**Electric motor glider, unmanned: product brief**

**Who it is for**
- A school flying group that carries small data loggers on slow flights within sight. Our workshop builds the aircraft to order.
- Volume: 1 a year.

**What it must do**
- Carry a 500 g logger, 60 x 140 x 36 mm, that brings its own power.
- Fly level under power for at least 25 minutes.
- Launch by hand, so it stalls at 10 m/s or less.
- Land on short grass, with no prepared strip.
- Run from the group's 14.8 V packs, with 600 W of drive power.

**Limits**
- Take-off mass with logger: 5.5 kg at most.
- Span: 4.5 m at most, to stand rigged in the group's workshop.
- Longest item when packed: 1.7 m, for an estate car.

**Loads and surroundings**
- A 4 g pull-up at full take-off mass.
- A 10 g landing, with battery and logger staying in place.
- A nose-first touchdown must not break the propeller.
- Dry weather, 0 to 35 °C, grass and dust.

**Safety**
- The motor can be made dead from outside, with the aircraft fully rigged.
- Losing the radio link stops the motor.
- A fault that cuts the motor's supply must leave the steering working.

**Price**
- Aim: 6,000 euros complete. This one aircraft pays for all of its tooling.

## Design

**Loads first**

At 5.5 kg the aircraft weighs 54 N, so a 4 g pull-up puts 216 N on the wing. In a 10 g landing the two batteries, 520 + 110 g, press on their floor with 62 N, and the 500 g logger on its own with about 50 N. I take 30 m/s as the top speed, which is the propeller's pitch speed: 0.2 m x 150 rev/s.

**1. Enough wing for a hand launch**

With a lift coefficient of 1.2, a 10 m/s stall needs 2 x 54 / (1.225 x 1.2 x 100) = 0.73 m². I draw 0.95 m² over a 4.0 m span, which brings the stall to 8.8 m/s at full mass. The aspect ratio of 17 keeps the cruise power low.

**2. Three wing pieces, because two don't fit the car**

Two halves would be 2.0 m long. A 1,040 mm centre section leaves outer panels of 1.48 m, or 1.50 m with their alignment pins. Each joint has a 14 x 10 mm carbon tube, 300 mm long, and two 4 mm pins against twist. One panel carries 72 N, centred 0.69 m out: 50 N m / 199 mm³ = 250 MPa in the tube.

**3. Propeller behind, tail on two booms**

A propeller in the nose would take a nose-first touchdown. A motor on a pylon clears the ground, but its thrust then pitches the nose down. I put the motor at the pod's rear, on the centreline. A single boom would cross the propeller, so two booms stand 498 mm apart. The blade tips, at 165 mm radius, pass 74 mm from the tubes.

The tail is an inverted V that joins the boom ends. Two fins with a tailplane between them would need a third moving surface, or a linkage between the rudders. Here two surfaces and two servos do pitch and yaw.

At full deflection one tail panel gives 550 Pa x 0.045 m² x 0.8 = 20 N. At 0.79 m behind the sleeve that is 16 N m, or 16,000 / 270 mm³ = 59 MPa in the 20 x 18 mm carbon boom.

**4. Land on a skid, with the blades folded**

Wheels add mass and catch in grass. An ash skid, 10 mm wide, runs under the pod from 240 to 762 mm behind the nose, past the balance point. Its sole lies 94 mm below the propeller's axis, so fixed blades would strike by 71 mm even with the aircraft level. The blades therefore fold aft once the controller brakes the motor. A plywood keel above the skid is halved into three formers and glued to the tray, so the landing load doesn't rest on the shell alone.

**5. A wing without moulds**

Moulded glass shells would need female moulds, and one aircraft would pay for them. I use a routed foam core under glass cloth laid wet. A solid core of about 19 litres at 60 kg/m³ would weigh 1.1 kg, so the core is hollow, with walls about 2.5 mm at the thinnest.

- **Bending:** carbon strips, 25 x 0.8 mm, above and below plywood webs. At the root 96 N m / 35.5 mm / 20 mm² = 135 MPa.
- **Twist:** the cloth lies at 45° and also faces the aileron's bay, which closes the tube. I estimate 120 N m² of stiffness along the aileron, still to be tested.
- **Tips:** a whole panel overhangs our router, so the outer core is separate. The cloth and an 8 x 6 mm carbon tube cross that glue line.

**6. Pod and balance**

The pod is formed ABS over simple raised tools, again to avoid moulds. The battery sits in the nose: about a point 700 mm from the nose, its 520 g x 515 mm of moment roughly offsets the tail and the motor with its propeller (180 x 1,090 + 210 x 310 g mm). That is too far aft for the small tail, so the steering's battery lies on top of the main one, under the same rear strap: (4,000 g x 700 + 110 g x 225) / 4,110 g = 687 mm. The logger lies under the wing, centred 45 mm ahead of that balance point, so loading it moves the balance 5 mm forward, the safe way.

Two beech dowels and two M5 nylon screws hold the wing. Beech posts take the screws' squeeze off the foam.

**7. Drive**

The motor gives 0.5 N m at 9,000 rpm, or 471 W at the shaft. For a 330 mm propeller at 60% efficiency that makes about 25 N of static thrust, 0.46 of the full weight. At 600 W the pack gives 41 A. Fuse, plugs and controller are rated at 60 A.

**8. Steering**

| Surface | Needed at 30 m/s, 20° | Servo, at the hinge |
|---|---|---|
| Aileron, 700 x 58 mm | 550 x 0.041 x 0.058 x 0.2 = 0.26 N m | 0.41 continuous, 0.83 peak |
| Ruddervator, 297 x 49 mm | 550 x 0.0145 x 0.049 x 0.2 = 0.08 N m | 0.21 continuous, 0.41 peak |

All four surfaces hang on cloth strips, which also seal most of the gap.

**9. Few plugs to forget**

On a shared battery, one bad plug would take motor and steering together. The 6 V regulator therefore has a small battery of its own, 14.8 V and 1,000 mAh, with its own plug and a 7.5 A fuse. Its 11.8 usable Wh carry the 8 W of steering and radio for 88 minutes. If its plug is forgotten, nothing answers the radio and the motor stays off. Four stalled servos draw 4.8 A. A plug in the left flank breaks only the motor's supply. Connectors in the wing joints and boom ends mate as those pieces slide home. One nine-pin plug joins wing and pod.

**How it is made**

- Plywood ribs, webs, formers and tray: laser-cut flat, 3 or 6 mm thick. The 12 mm motor bulkhead is routed to follow the pod's taper.
- Foam cores, tail panels and control surfaces: routed. Flat foam skins: laser-cut.
- Pod halves, canopy, wing fairing and seam strip: formed ABS, which needs shapes that lift off the tool.
- Nose cap, tail sockets, boom plugs, canopy bows and servo mounts: printed ASA, as their steps, bores and pockets then need no tool.
- Tips and skid: routed from cedar and ash, as both meet the ground.
- Wing blocks and propeller yoke: milled aluminium. Spinner nut: turned.
- Bought: carbon tube and strip, motor, blades, servos, batteries, controller, regulator, radio and connectors.

**Assembly and service**

1. Glue the spars and fill the joiner boxes with thickened epoxy.
2. Lay the spars in the cores, pull the leads, close the skins and laminate.
3. Bond the boom sleeves between their ribs, wrap them, and bolt in the front stubs.
4. Build the tail on its one-piece spar and glue in the booms.
5. Thread the formers on the tray and screw the flight controller to it. Add motor, keel and seam strip, and close the pod.
6. Fit the rest of the electronics and test the failsafe and the motor lock with the propeller off.
7. Strap in the logger, then screw on the wing and connect its plug.
8. Slide in the booms, one bolt each. Slide on the outer panels and tape the joints.
9. Fit propeller, both batteries and canopy, then the arming plug.

Each servo unplugs under a taped cover near it.

**Check against the brief**

| Target | Verdict |
|---|---|
| 500 g logger, 60 x 140 x 36 mm | Met: the stops stand 141 mm apart, and the wing seat is open above the whole bay, 69 mm wide at its narrowest. A bar across the seat's front would cover 13 mm and keep out a rigid case of more than 127 mm, so the bar that joins the rails lies at the rear |
| 25 min powered | To be tested. At 5.5 kg, 54 N / 12 x 12.4 m/s / 0.5 = 112 W; 59 usable Wh last 31 min |
| Stall at 10 m/s or less | To be tested; 8.8 m/s calculated |
| Landing on short grass | To be tested; the skid has no wheels to catch, but the low ruddervators are an open point (see weak spots) |
| 5.5 kg take-off | To be weighed; estimate 4.0 + 0.11 + 0.5 = 4.61 kg with the steering's battery and the logger |
| Span 4.5 m | Met, 4.0 m |
| Packed 1.7 m | Met, 1.50 m |
| 14.8 V, 600 W | Met by the ratings of motor and controller |
| 4 g pull-up | To be tested; the joiner is stressed higher than the spar caps |
| 10 g landing | To be tested. The battery lies 12 mm behind its front stop, the nose former, so whatever balancing lead leaves free of that gap has to be packed |
| Propeller in a nose-first touchdown | To be tested; it relies on the blades having folded |
| Dry, 0 to 35 °C, dust | To be tested; nothing is sealed and cooling air passes through the pod |
| Motor made dead from outside | Met, by the arming plug |
| Link loss stops motor | To be tested |
| Steering survives a motor supply fault | Met: the steering has its own battery, plug and fuse, and 11.8 usable Wh / 8 W = 88 min |
| 6,000 euros | Not costed; mould-free wing, formed pod and bought carbon serve it. Parts, tools and workshop hours have to be added up before we build |

**Weak spots**

- The tail is small: 0.063 m² x 1.06 m / (0.95 m² x 0.25 m) = 0.28 tail volume. With the balance point 700 mm from the nose I estimate only 2 to 5% of chord in hand, so it must not lie behind 690 mm, which adds 10 / 250 = 4%. The 687 mm worked out for it rests on estimated masses. Before the first flight the aircraft has to be balanced with both batteries in and the logger out; lead for what is missing goes into the 12 mm gap behind the nose former.
- The logger can be changed only with the wing off.
- The propeller passes the thrower's hand, so the throttle opens after release. A thumb on the stick too early would still start it, so the flight controller locks the motor until 0.5 s after its accelerometer has felt the throw end. At 9 m/s that is 4.5 m, which puts the propeller some 4 m past the hand. The lock has still to be tested with the propeller off, and costs at least 4.5 / 12 = 0.4 m of height.
- The steering has no second source: if its own battery fails in the air, radio, steering and motor are all lost. A flight of 31 minutes takes 4 of its 11.8 usable Wh, and a cell monitor sounds an alarm if it is low before launch.
- A 50 N strike at the wing tip puts 50 x 348 / 34.4 = 506 MPa in the tip tube if the cloth takes nothing. Its maker has to confirm that strength before release, or the tube needs a thicker wall.
- With the tail on the ground, the ruddervators clear it by an estimated 6 mm at full travel, which is less than short grass stands high. If they drag in the landing tests, the tail skids must reach deeper than their present 12 mm.

design.py (build123d, millimetres) builds the pieces and their assembly, and ends with product, the parts list, where each made piece names the folder of its shop programs. Its other words: bodies: what moves as one, the first standing still; joins: how the copies of a body hold; joints: a tree, each at 0 in the pose drawn; stops: copies that meet at the end of a range; loops: pins that close a linkage; cables: drawn only; order: each copy with the way it comes from, and how far; show: about six seconds of the product at work; yearly: how many are made in a year; spec: the ratings, loads, sizes and flows of such a product; drives: what moves each axis; tools: tool points with their payload; balances: it walks, flies, swims or balances. Part 1 of 3:

FILE: design.py
"""Twin-boom motor glider with a pusher propeller and an inverted V-tail.

x runs along the span to the aircraft's left, y aft from the nose, z up from the wing's flat underside.
"""

from functools import cache
from math import atan, copysign, cos, degrees, pi, radians, sin, tan

from build123d import *


LEFT, RIGHT = 1, -1
SIDES = (LEFT, RIGHT)
GLUE = 0.15  # bond line
PLY, THICK_PLY = 3, 6
LEAD_IN = 0.8
M3_CLEAR, M8_CORE, DRILL_POINT, M2_NUT, M2_LOCK_NUT = 3.4, 6.8, 0.3, 1.6, 2.2

# Wing section: upper face in per cent of the chord, over a flat underside
FOIL = [(0, 2.8), (1.25, 4.85), (2.5, 5.9), (5, 7.3), (10, 9), (20, 10.75), (30, 11.2), (40, 10.9), (50, 9.95), (60, 8.45), (68, 6.8), (100, 0)]
FACET = atan(FOIL[-2][1] / (100 - FOIL[-2][0]))  # slope of the flat run to the trailing edge
FLAT_FROM = 0.05
EDGE_T = 1.5  # trailing edges are blunt

# Wing plan: x, leading edge y, trailing edge y, and the share of the chord at which the hollow ends
JOINT_X, JOINT_LE, TE_Y = 520, 618, 858
ROOT = (55, 576, 941, 0.87)
CENTRE = [ROOT, (460, JOINT_LE, TE_Y, 0.82), (JOINT_X, JOINT_LE, TE_Y, 0.76)]
PANEL = [(0, JOINT_LE, TE_Y, 0.71), (1135, 636, TE_Y, 0.69)]
TIP_CORE = [PANEL[-1], (1438, 743, TE_Y, 0.52)]  # a piece of its own under the glass, as a whole panel overhangs the router
TIP = [TIP_CORE[-1], (1481, 756, TE_Y, 0)]
DIHEDRAL = 2  # of each outer panel, which has no washout
TAPE_W, TAPE_T = 19, 0.2

# Wing structure: a hollow core of structural foam, 60 kg/m3, laminated all round with glass cloth of 160 g/m2 at 45 degrees in epoxy.
# The laminate is the torsion box (120 N m2 along the aileron) and the hard skin; the spar carries the bending.
WALL, SKIN = 2.5, 3
TOP_GLASS, BOTTOM_GLASS = 0.25, 0.15  # the top is filled and sanded
GLASS_FROM, GLASS_END = 0.03, 0.6  # the lower cloth laps the upper from this share of the chord; both end short of the joint
ROOM_FRONT, ROOM_R, LEDGE = 0.075, 5, 5
TIP_ROOM_FRONT, TIP_ROOM_CROWN = 0.2, (780, 788)  # the hollow narrows between the tip's pins
SPAR_Y, CAP_W, CAP_T, SEAT_W = 690, 25, 0.8, 28
JOINER_D, JOINER_BORE, JOINER_L = 14, 10, 300
JOINER_Z = 14.6  # at this height in the joint rib, a socket whose inner end lies on the lower cap has its tilt
SOCKET_D, SOCKET_BORE, SOCKET_L = 16, 14.2, 150
BOX_W = 17  # between web and box plate
TIP_SPAR_D, TIP_SPAR_BORE, TIP_SPAR_X, TIP_SPAR_L, TIP_SPAR_Y, TIP_SPAR_Z = 8, 6, 980, 330, 742, 9.5
SPAR_START = PLY + 0.5  # from the joint
SPAR_END = JOINT_X - SPAR_START
WEB_Y = SPAR_Y - (BOX_W + PLY) / 2
WEB_HOLE, WEB_PITCH = (34, 9), 50
SOCKET_RIB_X = SOCKET_L + 0.5 + PLY / 2  # from the joint
PANEL_RIB_X = 700
RIB_HOLES = [(648, 14, 34, 14), (777, 12, 30, 12)]  # in the boom ribs: y, z, length, height
TIP_SPAR_RIB_X, END_RIB_X, TIP_RIB_X = TIP_SPAR_X + 5, PANEL[-1][0] - GLUE - PLY / 2, TIP_SPAR_X + TIP_SPAR_L - 5  # the ribs that carry the tip spar
PIN_D, PIN_L, PIN_HOLE = 4, 30, 4.1
JOINT_PINS = [(629, 9.5), (812, 5.5)]  # y, z
TIP_PINS = [(756, 6), (812, 5.5)]
LEAD_Y, LEAD_Z, LEAD_HOLE = 740, 11.5, 10
LEAD_SLOT = (22, 722, 10, 24)  # x, y, width and length, in the centre skin
PANEL_PLUG = (16, 7.5, 12)  # MPX connector
SERVO_PLUG, SERVO_PLUG_GRIP = (10.5, 4.5, 18), 6  # JR connector
LEAD_HATCH, HATCH_R, LEAD_COVER, LEAD_COVER_T = (60, 22), 6, (70, 32), 1  # a servo is unplugged here
TAIL_HATCH_X, AILERON_HATCH_X = 205, 650  # in a tail panel's inner face and in a wing panel's skin

# Wing fixing
WING_SCREW_Y, POST_H = (750, 838), (58, 52)
POST_D, POST_BORE, POST_CLEAR, WING_SCREW_L = 14, 6, 14.5, 70
DOWEL_D, DOWEL_HOLE, DOWEL_CLEAR, DOWEL_X, DOWEL_Z, DOWEL_Y, DOWEL_L = 6, 6.1, 6.3, 25, 12, 563, 119
FAIRING_FORMER_Y = ROOT[1] - TOP_GLASS - GLUE  # rear face
BLOCK, BLOCK_SCREW_X, BLOCK_SCREW_Z = (30, 12, 14), 10, -8

# Booms. A boom ends inside its sleeve, where it plugs into a stub that stays with the wing
BOOM_X, BOOM_D, BOOM_BORE, STUB_Y, BOOM_END = 249, 20, 18, 568, 1808
SLEEVE_D, SLEEVE_BORE, SLEEVE_Y, SLEEVE_L = 23, 20.2, 632, 326
BOOM_Z, CHEEK_OUT = -SLEEVE_D / 2, SLEEVE_D / 2 + PLY
CHEEK_Y, CHEEK_RAKE = (634, 890), (14, 8)
BAND_FLANGE, BAND_R, BAND_GAP, BAND_HOLE = 15, 0.3, 0.1, 8
MATE_Y, BOOM_CONNECTOR = 690, (16, 7.5, 10)  # where the two halves of the MPX connector meet
BOOM_PLUG_D, BOOM_PLUG_L, PLUG_HEAD_D, PLUG_HEAD_L, PLUG_BOLT = 17.7, 15, 19.8, 22, 8  # spigot, head, and the cross hole from the shoulder
PLUG_KEY, PLUG_WELL, PLUG_GROOVE, PLUG_GROOVE_Z = 4, (10, 9, 5), 5, 5.4
STUB_END, BOOM_Y = MATE_Y - PLUG_HEAD_L, MATE_Y + PLUG_HEAD_L
BOOM_BOLT_Y = (STUB_END - PLUG_BOLT, BOOM_Y + PLUG_BOLT)
BOOM_SLOT, BOOM_SLOT_Y = (14, 6.5), MATE_Y - BOOM_CONNECTOR[2] - PLUG_WELL[1] / 2  # in the sleeve, over the stub's plug
BOOM_CAP_L, BOOM_CAP_BAND, BOOM_CAP_TIP, BOOM_CAP_PLUG, BOOM_CAP_PLUG_D = 34, 3, 3, 10, 17.9

# Tail: x runs down a panel from the ridge, y aft from the leading edge, z outward
TAIL_Y, TAIL_SLOPE, TAIL_CHORD, TAIL_HINGE = 1708, 33.5, 152, 103
TAIL_T, TAIL_NOSE, TAIL_FLAT = 13, 35, 70
TAIL_SPAN = BOOM_X / cos(radians(TAIL_SLOPE))
RIDGE_Z = BOOM_Z + BOOM_X * tan(radians(TAIL_SLOPE))
TAIL_FACET = atan((TAIL_T - EDGE_T) / 2 / (TAIL_CHORD - TAIL_FLAT))
TAIL_HINGE_Z = EDGE_T / 2 + (TAIL_CHORD - TAIL_HINGE) * tan(TAIL_FACET)
STUB_X = TAIL_SPAN - 18
TAIL_SPAR_Y, TAIL_LEAD_Y, GROOVE_W, GROOVE_DEEP, TENON = 65, 46, 3.3, 8, 5
TAIL_BORE, TAIL_PORT = 20.3, 12
TAIL_SKID_W, TAIL_SKID_H, TAIL_SKID_SOLE, TAIL_SKID_L, TAIL_SKID_R = 5, 12, 15, 65, 2

# Control surfaces: top-hinged on a strip of cloth
HINGE_GAP, HINGE_W, HINGE_T = 1, 20, 0.2
BEVEL, LAND, END_GAP = 30, 2, 1.5
AILERON_X, AILERON_CHORD, AILERON_HEEL, CUTOUT_R = 430, 58, 4, 3.5
AILERON_RANGE, RUDDERVATOR_RANGE = (-12, 20), (-20, 20)
AILERON_Y, AILERON_Z = TE_Y - AILERON_CHORD, EDGE_T + AILERON_CHORD * tan(FACET)
RUDDERVATOR_X, RUDDERVATOR_NOTCH = (4, TAIL_SPAN + 2), 20
HORN_T, HORN_TAB, HORN_SLOT_W, HORN_SUNK, HORN_R = 2, (11, 31), 2.2, 3.8, 3.2
HORN_SEAT, HORN_SEAT_R, HORN_SEAT_Y = (12, 27), 3.5, sum(HORN_TAB) / 2

# Servos: case across, along and deep; the shaft stands SHAFT from one end
WING_SERVO, WING_SHAFT, WING_LUG_PITCH, WING_ARM = (10, 30, 30), 8, 37, 12
TAIL_SERVO, TAIL_SHAFT, TAIL_LUG_PITCH, TAIL_ARM = (12, 23, 24), 6, 29, 10
LUG_T, TAIL_LUG_DOWN, ARM_Z, ARM_T = 2, 7, 2, 2
WING_SERVO_X, WING_SERVO_Y, WING_SERVO_Z = 780, 724, 6  # of the arm's hub
TAIL_SERVO_X, TAIL_SERVO_Y, TAIL_SERVO_Z = 154, 42, 11.5
HATCH, FRAME, COVER, COVER_T = (40, 45), (48, 53, 10), (52, 57), 0.5
SERVO_PLATE, SERVO_PLATE_R, SERVO_WELL = (20, 42, 4.5), 3.5, (13, 25)
PILOT, SERVO_PLAY = 1.7, 0.6  # the pilot is for 2.2 tapping screws
ROD_L, CLEVIS_L, CLEVIS_PIN, BALL_D, BALL_W, LINK_L = 50, 21, 1.5, 4.8, 5, 14
WING_CASE_X = WING_SERVO_X - ARM_Z - ARM_T / 2 - WING_SERVO[2] / 2
WING_CASE_Y = WING_SERVO_Y - WING_SHAFT + WING_SERVO[1] / 2
HATCH_SHIFT = 4.5  # outboard of the case, to take in the arm
TAIL_CASE_Y = TAIL_SERVO_Y + TAIL_SHAFT - TAIL_SERVO[1] / 2
PLATE_Z = TAIL_SERVO_Z - TAIL_LUG_DOWN - SERVO_PLATE[2]
CLEVIS_Z = WING_SERVO_Z - WING_ARM
BALL_X, BALL_Z = TAIL_SERVO_X + TAIL_ARM, TAIL_SERVO_Z + ARM_Z + ARM_T + BALL_W / 2
TAIL_HORN_X = BALL_X + (BALL_W + HORN_T) / 2
AILERON_HORN, TAIL_HORN = AILERON_Z - CLEVIS_Z, BALL_Z - TAIL_HINGE_Z

POD = [(20, 43, -76, -14), (112, 51, -84, 10), (230, 57, -88, 32), (350, 59, -89, 47), (450, 59, -88, 55), (560, 56, -84, 60),
       (670, 52, -76, 60), (780, 48, -65, 55), (870, 45, -52, 48), (930, 40, -41, 40), (980, 31, -31, 31)]
POD_FULL, POD_WALL = 2.5, 1.25
NOSE, NOSE_EDGE, NOSE_WALL, NOSE_SPIGOT = (0, 41, -74, -19), 5, 1.6, 10
POD_END = POD[-1][0]
CANOPY = [(112, -3), (430, 20), (536, 47)]  # y and z along the sill
CANOPY_R, CANOPY_GAP = 14, 0.4
SADDLE_Y, SADDLE_R = 572, 6  # the pod's back comes off with the wing
VENTS = [(655, -36, 44, 13), (898, -18, 60, 13)]  # inlet and outlet: y, z, length, height
SKID_W, SKID_GAP = 10, 0.4  # it is bedded in filled epoxy
SKID_SOLE = [(240, -91), (255, -94), (440, -94), (750, -82), (762, -72)]  # y, z; the centre of gravity stands over its long straight run
STRIP_W, STRIP_T = 24, 1  # laps the keel seam inside
KEEL_Y, KEEL_LAP_Z, KEEL_HOLE, KEEL_PITCH = (SKID_SOLE[0][0], 768), -52, (22, 16), 32
SILL_W, SILL_SLOPE = 8, degrees(atan((CANOPY[1][1] - CANOPY[0][1]) / (CANOPY[1][0] - CANOPY[0][0])))

# Inside the pod
NOSE_FORMER_Y, BATTERY_FORMER_Y = 98, 356  # rear faces
SCREW_FORMER_Y = [y + BLOCK[1] / 2 + THICK_PLY for y in WING_SCREW_Y]
FORMER_RIM, FORMER_R, TAB_SLOT = 11, 5, 4.5
TRAY_Z, TRAY_W, TRAY_NECK = -40, 64, 40
TRAY_HOLES = [(0, 170, 116, 26), (16, 475, 56, 18), (16, 537, 40, 18), (14, 642, 116, 16), (0, 796, 40, 16)]  # x, y, length, width
PAYLOAD, BAY_W = (60, 140, 36), 80  # the bay between the wing former and the payload stop, and the tray's width there
PAYLOAD_Y, PAYLOAD_STOP_Y = SADDLE_Y + PAYLOAD[1] / 2 + 0.5, SADDLE_Y + PAYLOAD[1] + 1
PAYLOAD_STRAP_Y = (PAYLOAD_Y - PAYLOAD[1] / 4, PAYLOAD_Y + PAYLOAD[1] / 4)
STOP_W, STOP_H, STOP_TENON = 24, 24, 14
CLIP, CLIP_WALL, CLIP_X, CLIP_Y = (8, 10, 13), 1.2, 36, (585, 705)
SEAT_RAIL, SEAT_BAR_Y = 14, (935, 949)
SHELF_Z, SHELF_W, SHELF_Y = 33, 50, 514  # z of its upper face
MAGNET_D, MAGNET_T, MAGNET_X, MAGNET_Y = 10, 3, 13, 524
BOW_Z, BOW_W, BOW_T, TONGUE, TONGUE_Z = -5, 60, 6, (18, 10), 1
BOW_LUG, BOW_PLAY = (3, 10, 5), 0.3
GRIP_W, GRIP_T, GRIP_REACH, GRIP_Z, GRIP_LIP = 18, 4, 11, 68, 2.5  # the canopy's finger tab
GRIP_Y = MAGNET_Y + MAGNET_D / 2 + 2
BULKHEAD_T = 12
BATTERY, BATTERY_Y, STRAP_Y, STRAP_W, STRAP_T = (48, 150, 34), 110, (145, 225), 16, 1.2
STEERING_BATTERY, STEERING_PLUG_AT = (35, 70, 24), (6, 290)  # it lies on the battery, under the rear strap
XT60, XT60_PITCH = (16, 8.2, 16), 7.2
BATTERY_PLUG_AT, ARMING_AT = (22, 312), (49, SCREW_FORMER_Y[0] - THICK_PLY - XT60[1] / 2, -22)
ESC, ESC_AT = (32, 56, 15), (0, 796)
REGULATOR, REGULATOR_AT = (22, 42, 10), (-14, 383)
MAIN_FUSE, MAIN_FUSE_AT = (8, 41, 12), (27.5, 383)  # MIDI fuse, on edge
RADIO_FUSE, RADIO_FUSE_AT = (10, 20, 12), (6, 322)
MONITOR, MONITOR_AT = (25, 40, 11), (-12, 304)
RECEIVER, RECEIVER_AT = (20, 36, 9), (12, 384)
AERIAL_D, AERIAL_L, AERIAL_X, AERIAL_Y = 3, 32, (-29, -51), 300  # one lies on the tray, one stands on a former
GPS, GPS_Y = (22, 22, 8), 552
BOARD, BOARD_R, BOARD_Y, BOARD_HOLES, SPACER_H = (56, 80, 1.6), 3, 475, (48, 72), 8
BOARD_Z = TRAY_Z + SPACER_H
POWER_SOCKET_AT, WING_SOCKET_AT = (-11, -33), (0, 30)  # on the board
SIGNAL_SOCKETS_AT = {"receiver": (10, -33, 0), "throttle": (-23, 8, 90), "GPS": (23, 8, 90)}  # x, y, turn
XT30, DSUB = (10.2, 5.2, 9), (31, 12.5, 6)
XH_POLES, XH_PITCH, XH_H = {"receiver": 4, "throttle": 3, "GPS": 5}, 2.5, 7  # no plug fits another's socket
XH = {name: (XH_PITCH * poles + 2.4, 5.8, XH_H) for name, poles in XH_POLES.items()}
RESISTOR_D, RESISTOR_L = 3, 10

# Motor and propeller: z runs aft from the motor's foot
MOTOR_D, MOTOR_L, MOTOR_FOOT, SHAFT_D, SHAFT_L = 42, 35, (36, 5), 5, 52
MOTOR_HOLES = [(9.5, 0), (-9.5, 0), (0, 12.5), (0, -12.5)]  # 19 x 25 cross
BEARING_D, BEARING_W, BEARING_Z = 11, 5, (0, 22)  # 685
PHASE_SLOT, PHASE_Z = (17, 6), -22
COLLET_Z, COLLET_D, COLLET_TAPER, YOKE_Z, STEM_D, STEM_END = 37, 14, 10, 44, 8, 65
YOKE_T, YOKE_W, PIVOT_X, PIVOT_D, BLADE_ROOT, FORK_PLAY, FORK_GAP = 10, 16, 21.5, 3, 8, 0.3, 0.2
PIVOT_HOLE, PIVOT_L, YOKE_BORE = 3.03, 22, 8.03
SPINNER_D, SPINNER_L, SPINNER_BAND, SPINNER_TIP = 16, 32, 8, 3
SPINNER_TAP, SPINNER_DRILL, TOMMY_D, TOMMY_Z = 13, 17, 3, 23
PROP_R, PROP_PITCH = 165, 200
BLADE = [(28, 8, 5.5), (48, 18, 4.8), (70, 25, 3.6), (95, 26, 2.9), (120, 23, 2.3), (143, 16, 1.7), (PROP_R, 6, 1.2)]  # radius, chord, thickness
BLADE_OVER = degrees(atan(2 * FORK_GAP / YOKE_T))  # how far a blade swings past open, and past folded
BLADE_STOPS = (-BLADE_OVER, 90 + BLADE_OVER)
FOLDED = {"upper": 0, "lower": 8}

CRAFT = Pos(0, 0, PIVOT_X + (PROP_R - PIVOT_X) * cos(radians(FOLDED["lower"])) + 0.2)
WING = CRAFT * Pos(0, 0, BOTTOM_GLASS)  # the wing's pieces count from the underside of its foam
MOTOR = CRAFT * Plane((0, POD_END, 0), x_dir=(0, 0, 1), z_dir=(0, 1, 0)).location
BASE, TOP = (Align.CENTER, Align.CENTER, Align.MIN), (Align.CENTER, Align.CENTER, Align.MAX)
CUT, KEEP = Mode.SUBTRACT, Mode.INTERSECT


# ---------------------------------------------------------------- outlines and lofts

def between(rows, x):
    """The row at x, on the straight line between its neighbours."""
    a, b = next(pair for pair in zip(rows, rows[1:]) if pair[1][0] >= x)
    return [u + (v - u) * (x - a[0]) / (b[0] - a[0]) for u, v in zip(a, b)]


def both_ways(rows):
    return [(-x, *rest) for x, *rest in rows[::-1]] + list(rows)


def slab(x=(-2000, 2000), y=(-2000, 2000), z=(-2000, 2000)):
    """All that lies between the given limits."""
    return Solid.make_box(x[1] - x[0], y[1] - y[0], z[1] - z[0], Plane((x[0], y[0], z[0])))


def patch(x0, x1, y0, y1, radius=0):
    """A rectangle by its edges."""
    with BuildSketch() as sketch:
        with Locations(((x0 + x1) / 2, (y0 + y1) / 2)):
            RectangleRounded(x1 - x0, y1 - y0, radius) if radius else Rectangle(x1 - x0, y1 - y0)
    return sketch.sketch


def foil_edges(le, te, grow=0):
    """Upper curve, facet, trailing edge, underside and chin of the wing section, grown all round by grow."""
    points = [Vector(le + u * (te - le) / 100, EDGE_T + v * (te - le) / 100) for u, v in FOIL]
    ways = [Vector(0, 1), Vector(cos(FACET), -sin(FACET))]
    curve = Edge.make_spline(points[:-1], ways, scale=False)
    top = [point + curve.tangent_at(point).rotate(Axis.Z, 90) * grow for point in points[:-1]]
    end = Vector(te + grow, top[-1].Y - (te + grow - top[-1].X) * tan(FACET))
    flat = Vector(le + FLAT_FROM * (te - le), -grow)
    return [Edge.make_spline(top, ways, scale=False), Edge.make_line(top[-1], end), Edge.make_line(end, (end.X, -grow)), Edge.make_line((end.X, -grow), flat),
            Edge.make_bezier(flat, Vector(le - grow, -grow), top[0])]


def foil(le, te, grow=0):
    return Face(Wire(foil_edges(le, te, grow)))


def wing_body(rows, grow=0):
    return Solid.make_loft([Plane.YZ.offset(x) * Wire(foil_edges(le, te, grow)) for x, le, te, _ in rows], ruled=True)


def room_row(x, le, te, end, start=ROOM_FRONT, seat=(SPAR_Y - SEAT_W / 2, SPAR_Y + SEAT_W / 2)):
    """The hollow at a station: x, the height of the spar's seat, y and z of its front corner, knee, rear corner and brow, and the seat's edges."""
    def ceiling(y):
        return EDGE_T + between(FOIL, 100 * (y - le) / (te - le))[1] * (te - le) / 100 - WALL
    front, rear = (le + share * (te - le) for share in (start, end))
    brow, knee = (front + seat[0]) / 2, (seat[1] + rear) / 2
    return x, min(map(ceiling, seat)), front, ceiling(front), knee, ceiling(knee), rear, ceiling(rear), brow, ceiling(brow), *seat


CENTRE_ROOM = both_ways([room_row(*row) for row in CENTRE])
PANEL_ROOM = [room_row(*row) for row in PANEL]
TIP_ROOM = [PANEL_ROOM[-1], room_row(*TIP_CORE[-1], TIP_ROOM_FRONT, TIP_ROOM_CROWN)]


def room(row):
    _, seat, front, front_z, knee, knee_z, rear, rear_z, brow, brow_z, seat_front, seat_rear = row
    with BuildSketch() as sketch:
        Polygon((rear, -1), (rear, rear_z), (knee, knee_z), (seat_rear, seat), (seat_front, seat), (brow, brow_z), (front, front_z), (front, -1), align=None)
        fillet([v for v in sketch.vertices() if v.Y > 0 and not front + 1 < v.X < rear - 1], ROOM_R)
    return sketch.face()


def rebate(rows, margin=LEDGE):
    """Plan of the opening that a lower skin closes."""
    with BuildSketch() as sketch:
        Polygon(*[(row[0], row[2] - margin) for row in rows], *[(row[0], row[6] + margin) for row in rows[::-1]], align=None)
    return sketch.sketch


def hollow_wing(rows, rooms):
    with BuildPart() as part:
        add(wing_body(rows))
        add(Solid.make_loft([Plane.YZ.offset(row[0]) * room(row).outer_wire() for row in rooms], ruled=True), mode=CUT)
        extrude(rebate(rooms), SKIN, dir=(0, 0, 1), mode=CUT)
    return part.part


def pod_section(y, half, belly, back, inset=0):
    def full(v):
        return copysign(abs(round(v, 9)) ** (2 / POD_FULL), v)
    turns = [k * pi / 8 for k in range(16)]
    points = [Vector((half - inset) * full(sin(t)), y, (belly + back) / 2 - ((back - belly) / 2 - inset) * full(cos(t))) for t in turns]
    return Wire([Edge.make_spline(points, periodic=True, parameters=list(range(17)))])


@cache
def pod_body(inset=0):
    return Solid.make_loft([pod_section(*row, inset) for row in POD])


@cache
def pod_shell():
    return pod_body().cut(pod_body(POD_WALL))


STRIP_INSET = POD_WALL + GLUE + STRIP_T


def pod_inside(plane, inset=POD_WALL + GLUE):
    """The room that the pod leaves in a plane, less the bond line."""
    return plane.to_local_coords(pod_body(inset).intersect(Face.make_rect(2500, 2500, plane)).faces()[0])


def sill_plane():
    return Plane(Pos(0, *CANOPY[0]) * Rot(SILL_SLOPE, 0, 0))


def canopy_outline(shrink=0):
    """Side view of the canopy."""
    with BuildSketch() as sketch:
        sill = [(y + shrink * way, z + shrink) for (y, z), way in zip(CANOPY, (1, 0, -1))]
        Polygon(*sill, (sill[-1][0], 90), (sill[0][0], 90), align=None)
        fillet(sketch.vertices().sort_by(Axis.Y)[:3], CANOPY_R - shrink)
    return sketch.sketch


def grip_notch():
    """Plan of the notch in the canopy's rear edge."""
    return patch(-GRIP_W / 2 - 1, GRIP_W / 2 + 1, GRIP_Y - 0.6, GRIP_Y + 12, 2)


def fairing_outline():
    """Side view of the pod's back, which sits on the wing."""
    _, le, te, _ = ROOT
    nose = foil_edges(le, te, TOP_GLASS)[0].trim(0.02, 1).translate((0, BOTTOM_GLASS))
    run_out = Vector((nose @ 1).X + ((nose @ 1).Y - GLUE) / tan(FACET), GLUE)
    with BuildSketch() as sketch:
        with BuildLine():
            add(nose)
            Polyline(nose @ 1, run_out, (POD_END + 20, GLUE), (POD_END + 20, 90), (SADDLE_Y + CANOPY_GAP, 90), (SADDLE_Y + CANOPY_GAP, (nose @ 0).Y), nose @ 0)
        make_face()
    return sketch.sketch


def pod_openings(side):
    """Side view of what is routed out of a pod half."""
    with BuildSketch() as sketch:
        add(canopy_outline())
        add(patch(SADDLE_Y, POD_END + 20, 0, 90, SADDLE_R))
        for y, z, length, height in VENTS:
            with Locations((y, z)):
                SlotOverall(length, height)
        if side == LEFT:
            with Locations(ARMING_AT[1:]):
                RectangleRounded(XT60[1] + 2 * GLUE, XT60[0] + 2 * GLUE, 2)
    return sketch.sketch


def tail_edges():
    """Upper half of the tail's fixed section: nose, flat and facet."""
    half, end = TAIL_T / 2, TAIL_HINGE - HINGE_GAP / 2
    return [Edge.make_ellipse(TAIL_NOSE, half, Plane((TAIL_NOSE, 0, 0)), 90, 180), Edge.make_line((TAIL_NOSE, half), (TAIL_FLAT, half)),
            Edge.make_line((TAIL_FLAT, half), (end, half - (end - TAIL_FLAT) * tan(TAIL_FACET)))]


def tail_section():
    with BuildSketch() as sketch:
        with BuildLine():
            add(edges := tail_edges())
            Line(edges[-1] @ 1, ((edges[-1] @ 1).X, 0))
            mirror(about=Plane.XZ)
        make_face()
    return sketch.sketch


# ---------------------------------------------------------------- pod

def pod_half(side):
    with BuildPart() as part:
        add(pod_shell())
        split(bisect_by=Plane.YZ.offset(side * GLUE / 2), keep=Keep.TOP if side == LEFT else Keep.BOTTOM)
        extrude(Plane.YZ * pod_openings(side), 80, dir=(side, 0, 0), mode=CUT)
    return part.part


def make_left_pod_half():
    return pod_half(LEFT)


def make_right_pod_half():
    return pod_half(RIGHT)


def make_canopy():
    with BuildPart() as part:
        add(pod_shell())
        extrude(Plane.YZ * canopy_outline(CANOPY_GAP), 80, both=True, mode=KEEP)
        extrude(grip_notch(), 80, mode=CUT)
    return part.part


def make_wing_fairing():
    with BuildPart() as part:
        add(pod_shell())
        extrude(Plane.YZ * fairing_outline(), 80, both=True, mode=KEEP)
        with Locations(*[(0, y) for y in WING_SCREW_Y]):
            Cylinder(POST_D / 2 + GLUE, 80, align=BASE, mode=CUT)
    return part.part


def make_nose_cap():
    start = POD[0][0]
    shoulder = between([NOSE, POD[0]], NOSE_EDGE)
    with BuildPart() as part:
        add(Solid.make_loft([pod_section(*NOSE, NOSE_EDGE - 1), pod_section(*shoulder), pod_section(*POD[0])], ruled=True))
        add(pod_body(POD_WALL + GLUE) & slab(y=(start, start + NOSE_SPIGOT)))
        inset = POD_WALL + GLUE + NOSE_WALL
        hollow = [pod_section(NOSE_WALL, *NOSE[1:], inset + 1), pod_section(*POD[0], inset), pod_section(*between(POD, start + NOSE_SPIGOT + 1), inset)]
        add(Solid.make_loft(hollow, ruled=True), mode=CUT)
    return part.part


def make_seam_strip():
    # Both pod halves are cemented onto it, each with a lap of half its width
    with BuildPart() as part:
        add(pod_body(POD_WALL + GLUE).cut(pod_body(STRIP_INSET)))
        add(slab((-STRIP_W / 2, STRIP_W / 2), (POD[0][0] + NOSE_SPIGOT + 1, POD_END - BULKHEAD_T - 1), (-120, -25)), mode=KEEP)
    return part.part


def make_keel():
    # Halved into three formers, it takes the skid's load up to them and to the tray
    top, formers = TRAY_Z - PLY, (BATTERY_FORMER_Y, SADDLE_Y, SCREW_FORMER_Y[0])
    holes = [y for y in range(KEEL_Y[0] + KEEL_PITCH, SADDLE_Y - KEEL_PITCH, KEEL_PITCH) if abs(y - BATTERY_FORMER_Y + THICK_PLY / 2) > KEEL_HOLE[0]]
    with BuildPart() as part:
        with BuildSketch():
            add(pod_inside(Plane.YZ.offset(PLY / 2), STRIP_INSET + GLUE))
            add(patch(*KEEL_Y, -120, top), mode=KEEP)
            for y in formers:
                add(patch(y - THICK_PLY - GLUE, y + GLUE, KEEL_LAP_Z, top + 1), mode=CUT)
            with Locations(*[(y, top) for y in PAYLOAD_STRAP_Y]):
                Rectangle(STRAP_W + 4, 4 * STRAP_T, mode=CUT)
            with Locations(*[(y, (top + between(POD, y)[2] + STRIP_INSET) / 2) for y in holes]):
                RectangleRounded(KEEL_HOLE[0], 1.5 * KEEL_HOLE[1], KEEL_HOLE[1] / 2, mode=CUT)
        extrude(amount=PLY / 2, both=True)
    return part.part


def make_skid():
    # An ash runner under the keel; the aircraft rests on it with its tail clear of the ground
    with BuildPart() as part:
        with BuildSketch():
            Polygon(*SKID_SOLE, (SKID_SOLE[-1][0], TRAY_Z), (SKID_SOLE[0][0], TRAY_Z), align=None)
            add(pod_inside(Plane.YZ.offset(GLUE), -SKID_GAP), mode=CUT)
        extrude(amount=SKID_W / 2, both=True)
    return part.part


def make_sill_rail():
    # A longeron along the canopy's opening, on which the canopy's edge can bear
    start, end = ((y - CANOPY[0][0]) / cos(radians(SILL_SLOPE)) for y in (NOSE_FORMER_Y, SADDLE_Y - THICK_PLY))
    outline = pod_inside(sill_plane())
    with BuildPart() as part:
        with BuildSketch():
            add(outline)
            add(patch(0, 90, start, end - PLY * tan(radians(SILL_SLOPE))), mode=KEEP)
            add(outline.translate((-SILL_W, 0)), mode=CUT)
        extrude(amount=PLY / 2, both=True)
    return part.part


def make_front_bow():
    # It drops between the sill rails, and its tongue tucks under the nose deck
    start = CANOPY[0][0] + 1
    with BuildPart() as part:
        extrude(Plane.XY.offset(BOW_Z) * patch(-BOW_W / 2, BOW_W / 2, start, start + BOW_T), 30)
        extrude(Plane.XY.offset(TONGUE_Z) * patch(-TONGUE[0] / 2, TONGUE[0] / 2, start - TONGUE[1], start + BOW_T, 2), 20)
        add(pod_body(POD_WALL + GLUE), mode=KEEP)
    return part.part


def make_rear_bow():
    # It carries the canopy's magnets, two lugs that straddle the magnet shelf, and the tab by which a finger lifts the canopy
    inner, (lug_t, lug_l, lug_h) = SHELF_W / 2 + BOW_PLAY, BOW_LUG
    with BuildPart() as part:
        with BuildSketch(Plane.XY.offset(SHELF_Z)):
            with Locations((0, MAGNET_Y)):
                SlotCenterToCenter(2 * MAGNET_X, MAGNET_D + 4)
        extrude(amount=40)
        add(pod_body(POD_WALL + GLUE), mode=KEEP)
        with BuildSketch(Plane.XZ.offset(-MAGNET_Y)):
            Polygon((0, SHELF_Z), (inner, SHELF_Z), (inner, SHELF_Z - lug_h + 1.5), (inner + 1.5, SHELF_Z - lug_h), (inner + lug_t, SHELF_Z - lug_h),
                    (inner + lug_t, SHELF_Z + lug_h), (0, SHELF_Z + lug_h), align=None)
            mirror(about=Plane.YZ)
        extrude(amount=lug_l / 2, both=True)
        with BuildSketch(Plane.YZ) as tab:
            add(patch(GRIP_Y, GRIP_Y + GRIP_T, SHELF_Z, GRIP_Z + GRIP_LIP))
            add(patch(GRIP_Y, GRIP_Y + GRIP_T + GRIP_REACH, GRIP_Z, GRIP_Z + GRIP_LIP))
            fillet([v for v in tab.vertices() if (v.X, v.Y) == (GRIP_Y, GRIP_Z + GRIP_LIP)], GRIP_T)
        extrude(amount=GRIP_W / 2, both=True)
        with Locations(*[(side * MAGNET_X, MAGNET_Y, SHELF_Z) for side in SIDES]):
            Cylinder(MAGNET_D / 2 + GLUE, MAGNET_T, align=BASE, mode=CUT)
    return part.part


def former_blank(y, top=90, window_top=None):
    """A former whose rear face stands at y: it fits the pod and the seam strip at both faces, and the tray lies on its window's sill."""
    plane = min((Plane.XZ.offset(-at) for at in (y - THICK_PLY, y)), key=lambda plane: pod_inside(plane).area)
    outline = pod_inside(plane)
    box = outline.bounding_box()
    sill = TRAY_Z - PLY
    with BuildSketch() as sketch:
        add(outline)
        add(patch(-90, 90, -120, top), mode=KEEP)
        add(patch(-STRIP_W / 2 - GLUE, STRIP_W / 2 + GLUE, -120, sill) - pod_inside(plane, STRIP_INSET + GLUE), mode=CUT)
        if window_top is not None:
            half = (outline & patch(-90, 90, sill - 1, sill)).bounding_box().max.X - FORMER_RIM + 3
            add(patch(-half, half, sill, window_top, FORMER_R), mode=CUT)
        if KEEL_Y[0] < y < KEEL_Y[1]:
            add(patch(-TAB_SLOT / 2, TAB_SLOT / 2, -120, KEEL_LAP_Z), mode=CUT)
        below = sill - box.min.Y - 2 * FORMER_RIM
        if below > FORMER_RIM:
            with Locations(*[(side * 2 * FORMER_RIM, sill - FORMER_RIM + 3 - below / 2) for side in SIDES]):
                Circle(below / 2, mode=CUT)
    return sketch.sketch


def make_nose_former():
    # The battery's front stop. Resin fills the slot above the tray
    with BuildPart() as part:
        with BuildSketch():
            add(former_blank(NOSE_FORMER_Y))
            add(patch(-TRAY_NECK / 2 - GLUE, TRAY_NECK / 2 + GLUE, TRAY_Z - PLY, TRAY_Z - PLY + TAB_SLOT), mode=CUT)
        extrude(amount=THICK_PLY)
    return part.part


def make_battery_former():
    # Open at the top, under the canopy; the sill rails lie on its arms
    with BuildPart() as part:
        with BuildSketch():
            add(former_blank(BATTERY_FORMER_Y, between(CANOPY, BATTERY_FORMER_Y - THICK_PLY)[1] - PLY, 60))
        extrude(amount=THICK_PLY)
    return part.part


def make_wing_former():
    # It takes the wing's dowels and the magnet shelf; the mullion in its window is the payload's front stop
    with BuildPart() as part:
        with BuildSketch():
            add(former_blank(SADDLE_Y, window_top=-PLY - 3))
            add(patch(-STOP_W / 2, STOP_W / 2, TRAY_Z - PLY + TAB_SLOT, 0))
            add(patch(-SHELF_W / 2 - GLUE, SHELF_W / 2 + GLUE, SHELF_Z - THICK_PLY, SHELF_Z + GLUE), mode=CUT)
            with Locations(*[(side * DOWEL_X, BOTTOM_GLASS + DOWEL_Z) for side in SIDES]):
                Circle(DOWEL_CLEAR / 2, mode=CUT)
        extrude(amount=THICK_PLY)
    return part.part


def make_fairing_former():
    # It backs the fairing's front edge and bears the dowels close to the wing former
    faces = [pod_inside(Plane.XZ.offset(-y)) for y in (FAIRING_FORMER_Y - PLY, FAIRING_FORMER_Y)]
    foot, shoulder = DOWEL_Z - 1.5 * DOWEL_D, DOWEL_X + 1.5 * DOWEL_D
    with BuildPart() as part:
        with BuildSketch():
            add(min(faces, key=lambda face: face.area))
            Polygon((-shoulder, foot), (shoulder, foot), (90, 40), (90, 90), (-90, 90), (-90, 40), align=None, mode=KEEP)
            with Locations(*[(side * DOWEL_X, BOTTOM_GLASS + DOWEL_Z) for side in SIDES]):
                Circle(DOWEL_HOLE / 2, mode=CUT)
            with Locations((0, SHELF_Z + 2)):
                Ellipse(30, 13, mode=CUT)
        extrude(amount=PLY)
    return part.part


def screw_former(y):
    # It carries a wing block
    with BuildPart() as part:
        with BuildSketch():
            add(former_blank(y, -PLY, -BLOCK[2] - 4))
            add(patch(-BLOCK[0] / 2, BLOCK[0] / 2, -BLOCK[2], -0.5))
            with Locations(*[(side * BLOCK_SCREW_X, BLOCK_SCREW_Z) for side in SIDES]):
                Circle(M3_CLEAR / 2, mode=CUT)
        extrude(amount=THICK_PLY)
    return part.part


def make_front_screw_former():
    return screw_former(SCREW_FORMER_Y[0])


def make_rear_screw_former():
    return screw_former(SCREW_FORMER_Y[1])


def make_wing_block():
    # M5 for the wing screw, two M3 for the former
    with BuildPart() as part:
        Box(*BLOCK, align=TOP)
        fillet(part.edges().filter_by(Axis.Y), 1.5)
        Hole(5 / 2)
        with Locations(Plane.XZ):
            with Locations(*[(side * BLOCK_SCREW_X, BLOCK_SCREW_Z) for side in SIDES]):
                Hole(3 / 2)
    return part.part


def make_motor_bulkhead():
    # x up, z aft, as on the motor
    with BuildPart() as part:
        add((CRAFT.inverse() * MOTOR).inverse() * (pod_body(POD_WALL + GLUE) & slab(y=(POD_END - BULKHEAD_T, POD_END + 1))))
        with BuildSketch():
            Circle(BEARING_D / 2)
            with Locations(*MOTOR_HOLES):
                Circle(M3_CLEAR / 2)
            with Locations((PHASE_Z, 0)):
                SlotOverall(*PHASE_SLOT, rotation=90)
            with PolarLocations(21.5, 2, start_angle=-40, angular_range=80, endpoint=True):
                Circle(4)
        extrude(amount=-BULKHEAD_T, mode=CUT)
    return part.part


def make_tray():
    # Battery and radio ahead of the wing, payload under it
    shoulder = SCREW_FORMER_Y[0] - THICK_PLY
    with BuildPart() as part:
        with BuildSketch():
            add(patch(-TRAY_W / 2, TRAY_W / 2, NOSE_FORMER_Y, shoulder))
            add(patch(-TRAY_NECK / 2, TRAY_NECK / 2, NOSE_FORMER_Y - THICK_PLY, SCREW_FORMER_Y[1]))
            add(patch(-BAY_W / 2, BAY_W / 2, SADDLE_Y, PAYLOAD_STOP_Y))
            with Locations(*[(side * (load[0] + STRAP_T) / 2, y) for side in SIDES for load, straps in ((BATTERY, STRAP_Y), (PAYLOAD, PAYLOAD_STRAP_Y)) for y in straps]):
                SlotOverall(STRAP_W + 5, 3.2, rotation=90, mode=CUT)
            for x, y, length, width in TRAY_HOLES:
                with Locations(*{(side * x, y) for side in SIDES}):
                    SlotOverall(length, width, rotation=90, mode=CUT)
            add(patch(-STOP_TENON / 2 - GLUE, STOP_TENON / 2 + GLUE, PAYLOAD_STOP_Y - GLUE, PAYLOAD_STOP_Y + PLY + GLUE), mode=CUT)
            with Locations((0, BOARD_Y)):
                with GridLocations(*BOARD_HOLES, 2, 2):
                    Circle(M3_CLEAR / 2, mode=CUT)
        extrude(amount=PLY)
    return part.part


def make_payload_stop():
    # The payload's rear stop, tenoned into the tray
    with BuildPart() as part:
        with BuildSketch() as sketch:
            add(patch(-STOP_W / 2, STOP_W / 2, 0, STOP_H))
            fillet(sketch.vertices().group_by(Axis.Y)[-1], FORMER_R)
            add(patch(-STOP_TENON / 2, STOP_TENON / 2, -PLY, 0))
        extrude(amount=PLY)
    return part.part


def make_wing_seat():
    # Two rails under the wing, which also brace the motor bulkhead. The bar that joins them lies aft, clear of the payload's way in
    end = POD_END - BULKHEAD_T
    with BuildPart() as part:
        with BuildSketch():
            add(pod_inside(Plane.XY))
            add(patch(-90, 90, SADDLE_Y, end), mode=KEEP)
            rail = [(between(POD, y)[1] - SEAT_RAIL - 2, y) for y in (SADDLE_Y - 1, SCREW_FORMER_Y[1], end + 1)]
            Polygon(*rail, *[(-x, y) for x, y in rail[::-1]], align=None, mode=CUT)
            add(patch(-2 * SEAT_RAIL, 2 * SEAT_RAIL, *SEAT_BAR_Y))
        extrude(amount=PLY)
    return part.part


def make_magnet_shelf():
    # Canopy magnets at the front, the GPS receiver behind them
    with BuildPart() as part:
        with BuildSketch():
            add(patch(-SHELF_W / 2, SHELF_W / 2, SHELF_Y, SADDLE_Y, 2))
            with Locations(*[(side * MAGNET_X, MAGNET_Y) for side in SIDES]):
                Circle(MAGNET_D / 2 + GLUE, mode=CUT)
        extrude(amount=THICK_PLY)
    return part.part


def make_flight_controller():
    # The bare board
    with BuildPart() as part:
        with BuildSketch():
            RectangleRounded(*BOARD[:2], BOARD_R)
            with GridLocations(*BOARD_HOLES, 2, 2):
                Circle(3.2 / 2, mode=CUT)
            with Locations(POWER_SOCKET_AT):
                with GridLocations(5, 0, 2, 1):  # XT30 pins
                    Circle(1.8 / 2, mode=CUT)
        extrude(amount=BOARD[2])
    return part.part


# ---------------------------------------------------------------- wing

def joint_plane(x, way):
    """A rib's face at the panel joint, which halves the dihedral. way is 1 in the centre section and -1 in a panel."""
    return Plane(Pos(x, 0, 0) * Rot(0, -way * DIHEDRAL / 2, 0) * Plane.YZ.location).offset(-way * PLY)


def pin_holes(plane, places, depth):
    with BuildPart() as part:
        with BuildSketch(plane):
            with Locations(*places):
                Circle(PIN_HOLE / 2)
        extrude(amount=depth, both=True)
    return part.part


JOINT_PIN_DEEP, PIN_DEEP = PIN_L / 2 - PLY + 0.5, PIN_L / 2 + 0.5


def make_centre_shell():
    end = joint_plane(JOINT_X, 1)
    holes = pin_holes(end, JOINT_PINS, JOINT_PIN_DEEP)
    with BuildPart() as part:
        add(hollow_wing(both_ways(CENTRE), CENTRE_ROOM))
        split(bisect_by=end, keep=Keep.BOTTOM)
        split(bisect_by=Plane((-end.origin.X, 0, end.origin.Z), z_dir=(-end.z_dir.X, 0, end.z_dir.Z)), keep=Keep.BOTTOM)
        add([holes, holes.mirror(Plane.YZ)], mode=CUT)
        with Locations(*[(0, y) for y in WING_SCREW_Y]):
            Hole(POST_D / 2 + GLUE)
        with BuildSketch(Plane.XZ.offset(-DOWEL_Y)):
            with Locations(*[(side * DOWEL_X, DOWEL_Z) for side in SIDES]):
                Circle(DOWEL_HOLE / 2)
        extrude(amount=DOWEL_Y - WEB_Y, mode=CUT)
    return part.part


def aileron_cutout(inset=0):
    """In the foam; inset is the glass that faces it."""
    return patch(AILERON_X + inset, PANEL[-1][0] + 20, AILERON_Y - HINGE_GAP / 2 - TOP_GLASS + inset, TE_Y + 20, CUTOUT_R - inset)


def aileron_bay(inset):
    """The same, up to the tip core."""
    return aileron_cutout(inset) & patch(0, PANEL[-1][0] - inset, 0, 1000)


@cache
def make_left_panel_shell():
    end = joint_plane(0, -1)
    with BuildPart() as part:
        add(hollow_wing(PANEL, PANEL_ROOM))
        split(bisect_by=end, keep=Keep.TOP)
        extrude(aileron_cutout(), 30, both=True, mode=CUT)
        add(pin_holes(end, JOINT_PINS, JOINT_PIN_DEEP), mode=CUT)
    return part.part


def make_right_panel_shell():
    return mirror(make_left_panel_shell(), Plane.YZ)


def make_left_tip_core():
    with BuildPart() as part:
        add(hollow_wing(TIP_CORE, TIP_ROOM))
        add(pin_holes(Plane.YZ.offset(TIP_CORE[1][0]), TIP_PINS, PIN_DEEP), mode=CUT)
    return part.part


def make_right_tip_core():
    return mirror(make_left_tip_core(), Plane.YZ)


def make_left_tip():
    # A wooden block that takes the scrapes of landing
    with BuildPart() as part:
        add(wing_body(TIP))
        add(pin_holes(Plane.YZ.offset(TIP[0][0]), TIP_PINS, PIN_DEEP), mode=CUT)
    return part.part


def make_right_tip():
    return mirror(make_left_tip(), Plane.YZ)


WHOLE_PANEL = [*PANEL, TIP_CORE[-1]]


def panel_form(grow=0):
    """Shell and tip core as one, without the aileron."""
    with BuildPart() as part:
        add(wing_body(WHOLE_PANEL, grow))
        extrude(aileron_bay(grow), 40, both=True, mode=CUT)
    return part.part


def make_centre_top_glass():
    # Draped wet over the core, round its nose and down its trailing edge, onto the lower cloth
    with BuildPart() as part:
        add(wing_body(both_ways(CENTRE), TOP_GLASS))
        add(wing_body(both_ways(CENTRE)), mode=CUT)
        add(slab(x=(GLASS_END - JOINT_X, JOINT_X - GLASS_END), z=(GLUE, 100)), mode=KEEP)
        with Locations(*[(0, y) for y in WING_SCREW_Y]):
            Hole(POST_CLEAR / 2)
        with BuildSketch(Plane.XZ.offset(-DOWEL_Y)):
            with Locations(*[(side * DOWEL_X, DOWEL_Z) for side in SIDES]):
                Circle(DOWEL_CLEAR / 2)
        extrude(amount=DOWEL_Y - WEB_Y, mode=CUT)
    return part.part


@cache
def make_left_top_glass():
    # One cloth from the joint rib to the tip; it also faces the aileron's bay, which closes the torsion box
    with BuildPart() as part:
        add(panel_form(TOP_GLASS))
        add(panel_form(), mode=CUT)
        add(slab(x=(GLASS_END, TIP_CORE[-1][0] - GLUE), z=(GLUE, 100)), mode=KEEP)
    return part.part


def make_right_top_glass():
    return mirror(make_left_top_glass(), Plane.YZ)


def underside(rows, x0, x1):
    """Plan of a lower cloth."""
    with BuildSketch() as sketch:
        Polygon(*[(x, le + GLASS_FROM * (te - le)) for x, le, te, _ in rows], *[(x, te + TOP_GLASS) for x, _, te, _ in rows[::-1]], align=None)
        add(patch(x0, x1, 0, 1000), mode=KEEP)
    return sketch.sketch


def centre_openings():
    """For the screw posts and the leads."""
    x, y, width, length = LEAD_SLOT
    with BuildSketch() as sketch:
        with Locations(*[(0, y) for y in WING_SCREW_Y]):
            Circle(POST_D / 2 + GLUE)
        with Locations(*[(side * x, y) for side in SIDES]):
            SlotOverall(length, width, rotation=90)
    return sketch.sketch

def panel_openings():
    """For the servo and its plug."""
    with BuildSketch() as sketch:
        with Locations((WING_CASE_X + HATCH_SHIFT, WING_CASE_Y)):
            RectangleRounded(*HATCH, 2)
        with Locations((AILERON_HATCH_X, LEAD_Y)):
            RectangleRounded(*LEAD_HATCH, HATCH_R)
    return sketch.sketch


def make_centre_bottom_glass():
    # The boom ribs' cheeks hang through it, and the sleeve bands bridge those windows
    with BuildPart() as part:
        with BuildSketch():
            add(underside(both_ways(CENTRE), GLASS_END - JOINT_X, JOINT_X - GLASS_END))
            add(centre_openings(), mode=CUT)
            for side in SIDES:
                add(patch(side * BOOM_X - CHEEK_OUT - GLUE, side * BOOM_X + CHEEK_OUT + GLUE, CHEEK_Y[0] - GLUE, CHEEK_Y[1] + GLUE), mode=CUT)
        extrude(amount=BOTTOM_GLASS / 2, both=True)
    return part.part


def make_panel_bottom_glass():
    with BuildPart() as part:
        with BuildSketch():
            add(underside(WHOLE_PANEL, GLASS_END, TIP_CORE[-1][0] - GLUE))
            add(aileron_bay(TOP_GLASS), mode=CUT)
            add(panel_openings(), mode=CUT)
        extrude(amount=BOTTOM_GLASS / 2, both=True)
    return part.part


BAND_Y = (CHEEK_Y[0] + CHEEK_RAKE[0], CHEEK_Y[1] - CHEEK_RAKE[1])


def make_sleeve_band():
    # The same cloth, wrapped round sleeve and cheeks and lapped onto the wing's underside. Its origin lies on the boom's axis
    side, floor, top = CHEEK_OUT + BAND_GAP, -SLEEVE_D / 2 - BAND_GAP, SLEEVE_D / 2
    t = BOTTOM_GLASS
    with BuildPart() as part:
        with BuildSketch(Plane.XZ.offset(-BAND_Y[0])) as section:
            Polygon((0, floor), (0, floor - t), (side + t, floor - t), (side + t, top - t), (side + BAND_FLANGE, top - t), (side + BAND_FLANGE, top), (side, top), (side, floor), align=None)
            for corners, radius in ((((side, floor), (side + t, top - t)), BAND_R), (((side + t, floor - t), (side, top)), BAND_R + t)):
                fillet([section.vertices().sort_by_distance(corner)[0] for corner in corners], radius)
            mirror(about=Plane.YZ)
        extrude(amount=BAND_Y[0] - BAND_Y[1])
        with BuildSketch(Plane.YZ):
            with Locations(*[(y, 0) for y in BOOM_BOLT_Y]):
                Circle(BAND_HOLE / 2)
        extrude(amount=SLEEVE_D, both=True, mode=CUT)
    return part.part


BOOM_RIB_X = [BOOM_X + way * (SLEEVE_D + PLY) / 2 for way in (-1, 1)]


def skin_outline(rooms, x0, x1):
    with BuildSketch() as sketch:
        add(rebate(rooms, LEDGE - GLUE))
        add(patch(x0, x1, 0, 1000), mode=KEEP)
    return sketch.sketch


def make_centre_skin():
    end = BOOM_RIB_X[0] - PLY / 2 - GLUE
    with BuildPart() as part:
        with BuildSketch():
            add(skin_outline(CENTRE_ROOM, -end, end))
            add(centre_openings(), mode=CUT)
        extrude(amount=SKIN / 2, both=True)
    return part.part


def make_side_skin():
    with BuildPart() as part:
        extrude(skin_outline(CENTRE_ROOM, BOOM_RIB_X[1] + PLY / 2 + GLUE, SPAR_END), SKIN / 2, both=True)
    return part.part


def make_panel_skin():
    # It closes shell and tip core in one
    with BuildPart() as part:
        with BuildSketch():
            add(skin_outline([*PANEL_ROOM, TIP_ROOM[-1]], SPAR_START, TIP_CORE[-1][0] - GLUE))
            add(panel_openings(), mode=CUT)
        extrude(amount=SKIN / 2, both=True)
    return part.part


def seat_line(rooms, x0, x1, down=0):
    """Along the shell's seat for the upper spar cap."""
    return [(x, between(rooms, x)[1] - down) for x in (x0, *[row[0] for row in rooms if x0 < row[0] < x1], x1)]


def web_outline(rooms, x0, x1, holes):
    foot = SKIN + CAP_T
    with BuildSketch() as sketch:
        Polygon((x0, foot), (x1, foot), *seat_line(rooms, x0, x1, CAP_T)[::-1], align=None)
        with Locations(*[(x, (SKIN + between(rooms, x)[1]) / 2) for x in holes]):
            SlotOverall(*WEB_HOLE, mode=CUT)
    return sketch.sketch


def make_centre_web():
    with BuildPart() as part:
        with BuildSketch():
            add(web_outline(CENTRE_ROOM, -SPAR_END, SPAR_END, [side * x for side in SIDES for x in range(2 * WEB_PITCH, BOOM_X - 30, WEB_PITCH)]))
            with Locations(*[(side * DOWEL_X, DOWEL_Z) for side in SIDES]):
                Circle(DOWEL_HOLE / 2, mode=CUT)
        extrude(amount=PLY / 2, both=True)
    return part.part


def make_panel_web():
    with BuildPart() as part:
        extrude(web_outline(PANEL_ROOM, SPAR_START, PANEL[-1][0] - GLUE, range(5 * WEB_PITCH, PANEL[-1][0] - 30, WEB_PITCH)), PLY / 2, both=True)
    return part.part


BOX_END = SOCKET_RIB_X - PLY / 2 - GLUE  # from the joint
CENTRE_BOX, PANEL_BOX = (CENTRE_ROOM, JOINT_X - BOX_END, SPAR_END), (PANEL_ROOM, SPAR_START, BOX_END)


def box_plate(box):
    # It stands from cap to cap, and with the web it boxes in a joiner socket
    with BuildPart() as part:
        extrude(web_outline(*box, []), PLY / 2, both=True)
    return part.part


def make_centre_box_plate():
    return box_plate(CENTRE_BOX)


def make_box_plate():
    return box_plate(PANEL_BOX)


def socket_fill(box, joint):
    # Filled epoxy packs the box solid, so that the socket bears on both caps and both webs
    with BuildPart() as part:
        extrude(Plane.XZ * web_outline(*box, []), BOX_W / 2, both=True)
        with BuildSketch(joint):
            with Locations((0, JOINER_Z)):
                Circle(SOCKET_D / 2)
        extrude(amount=SOCKET_L + PLY, both=True, mode=CUT)
    return part.part


def make_centre_socket_fill():
    return socket_fill(CENTRE_BOX, joint_plane(JOINT_X, 1))


def make_panel_socket_fill():
    return socket_fill(PANEL_BOX, joint_plane(0, -1))


def make_joiner_socket():
    # Hard-paper tube for a 14 mm joiner
    with BuildPart() as part:
        with BuildSketch():
            Circle(SOCKET_D / 2)
            Circle(SOCKET_BORE / 2, mode=CUT)
        extrude(amount=SOCKET_L)
    return part.part


def make_joint_rib():
    with BuildPart() as part:
        with BuildSketch():
            add(foil(JOINT_LE, TE_Y))
            with Locations((SPAR_Y, JOINER_Z)):
                Circle(SOCKET_D / 2 + 0.05, mode=CUT)
            with Locations(*JOINT_PINS):
                Circle(PIN_HOLE / 2, mode=CUT)
            with Locations((LEAD_Y, LEAD_Z)):
                Rectangle(PANEL_PLUG[0] + GLUE, PANEL_PLUG[1] + GLUE, mode=CUT)
        extrude(amount=PLY / 2, both=True)
    return part.part


LEAD_WAY, TIP_SPAR_WAY = (LEAD_Y, LEAD_Z, LEAD_HOLE), (TIP_SPAR_Y, TIP_SPAR_Z, TIP_SPAR_D + GLUE)


def rib_tongue(row):
    """What reaches between the caps to the web."""
    return patch(WEB_Y + PLY / 2, SPAR_Y + CAP_W, SKIN + CAP_T + GLUE, row[1] - CAP_T - GLUE)


def rear_rib(rooms, x, hole=LEAD_WAY):
    row = between(rooms, x + PLY / 2)
    with BuildPart() as part:
        with BuildSketch():
            add(room(row))
            add(patch(SPAR_Y + CAP_W / 2 + GLUE, 1000, SKIN, 60), mode=KEEP)
            add(rib_tongue(row))
            with Locations(hole[:2]):
                Circle(hole[2] / 2, mode=CUT)
        extrude(amount=PLY / 2, both=True)
    return part.part


ROOT_RIB_X = (POST_D + PLY) / 2


def make_root_rib():
    return rear_rib(CENTRE_ROOM, ROOT_RIB_X)


def make_socket_rib():
    return rear_rib(CENTRE_ROOM, JOINT_X - SOCKET_RIB_X)


def make_inner_panel_rib():
    return rear_rib(PANEL_ROOM, SOCKET_RIB_X)


def make_outer_panel_rib():
    return rear_rib(PANEL_ROOM, PANEL_RIB_X)


def make_tip_spar_rib():
    return rear_rib(PANEL_ROOM, TIP_SPAR_RIB_X, TIP_SPAR_WAY)


def make_end_rib():
    return rear_rib(PANEL_ROOM, END_RIB_X, TIP_SPAR_WAY)


def make_tip_rib():
    # It takes the tip core's load into the tip spar
    y, z, diameter = TIP_SPAR_WAY
    with BuildPart() as part:
        with BuildSketch():
            add(room(between(TIP_ROOM, TIP_RIB_X + PLY / 2)))
            add(patch(0, 1000, SKIN, 60), mode=KEEP)
            with Locations((y, z)):
                Circle(diameter / 2, mode=CUT)
        extrude(amount=PLY / 2, both=True)
    return part.part


def boom_rib(x):
    # It is threaded onto the spar and glued to the web and both caps; its cheek hangs below the wing and flanks the sleeve
    row = between(CENTRE_ROOM, x + PLY / 2)
    boom_z, foot = BOOM_Z - BOTTOM_GLASS, -SLEEVE_D - BOTTOM_GLASS
    with BuildPart() as part:
        with BuildSketch():
            add(room(row))
            add(patch(0, 1000, 0, 60), mode=KEEP)
            add(patch(row[2] - LEDGE + GLUE, row[6] + LEDGE - GLUE, 0, SKIN))
            add(patch(SPAR_Y - CAP_W / 2 - GLUE, SPAR_Y + CAP_W / 2 + GLUE, 0, 60), mode=CUT)
            add(rib_tongue(row))
            Polygon((CHEEK_Y[0], 0), (BAND_Y[0], foot), (BAND_Y[1], foot), (CHEEK_Y[1], 0), align=None)
            with Locations(*[(y, boom_z) for y in BOOM_BOLT_Y]):
                Circle(M3_CLEAR / 2, mode=CUT)
            with Locations((LEAD_Y, LEAD_Z)):
                SlotOverall(2 * LEAD_HOLE, LEAD_HOLE, mode=CUT)
            for y, z, length, height in RIB_HOLES:
                with Locations((y, z)):
                    SlotOverall(length, height, mode=CUT)
        extrude(amount=PLY / 2, both=True)
    return part.part


def make_inner_boom_rib():
    return boom_rib(BOOM_RIB_X[0])


def make_outer_boom_rib():
    return boom_rib(BOOM_RIB_X[1])


def screw_post(height):
    # It takes the wing screw's squeeze off the foam
    with BuildPart() as part:
        Cylinder(POST_D / 2, height, align=BASE)
        Hole(POST_BORE / 2)
    return part.part


def make_front_post():
    return screw_post(POST_H[0])


def make_rear_post():
    return screw_post(POST_H[1])


def make_wing_dowel():
    with BuildPart() as part:
        Cylinder(DOWEL_D / 2, DOWEL_L, align=BASE)
        chamfer(part.edges().sort_by(Axis.Z)[0], LEAD_IN)
    return part.part


def boom_tube(outside, bore, start, end):
    """A tube along y with the holes of the cross bolts that pass through it."""
    with BuildPart() as part:
        with BuildSketch(Plane.XZ):
            Circle(outside / 2)
            Circle(bore / 2, mode=CUT)
        extrude(amount=start - end)
        with BuildSketch(Plane.YZ):
            with Locations(*[(y - start, 0) for y in BOOM_BOLT_Y if start < y < end]):
                Circle(M3_CLEAR / 2)
        extrude(amount=outside, both=True, mode=CUT)
    return part.part


def make_boom_sleeve():
    # The wing's lead comes down through the slot, ahead of all that slides
    with BuildPart() as part:
        add(boom_tube(SLEEVE_D, SLEEVE_BORE, SLEEVE_Y, SLEEVE_Y + SLEEVE_L))
        with BuildSketch():
            with Locations((0, BOOM_SLOT_Y - SLEEVE_Y)):
                SlotOverall(*BOOM_SLOT, rotation=90)
        extrude(amount=SLEEVE_D, mode=CUT)
    return part.part
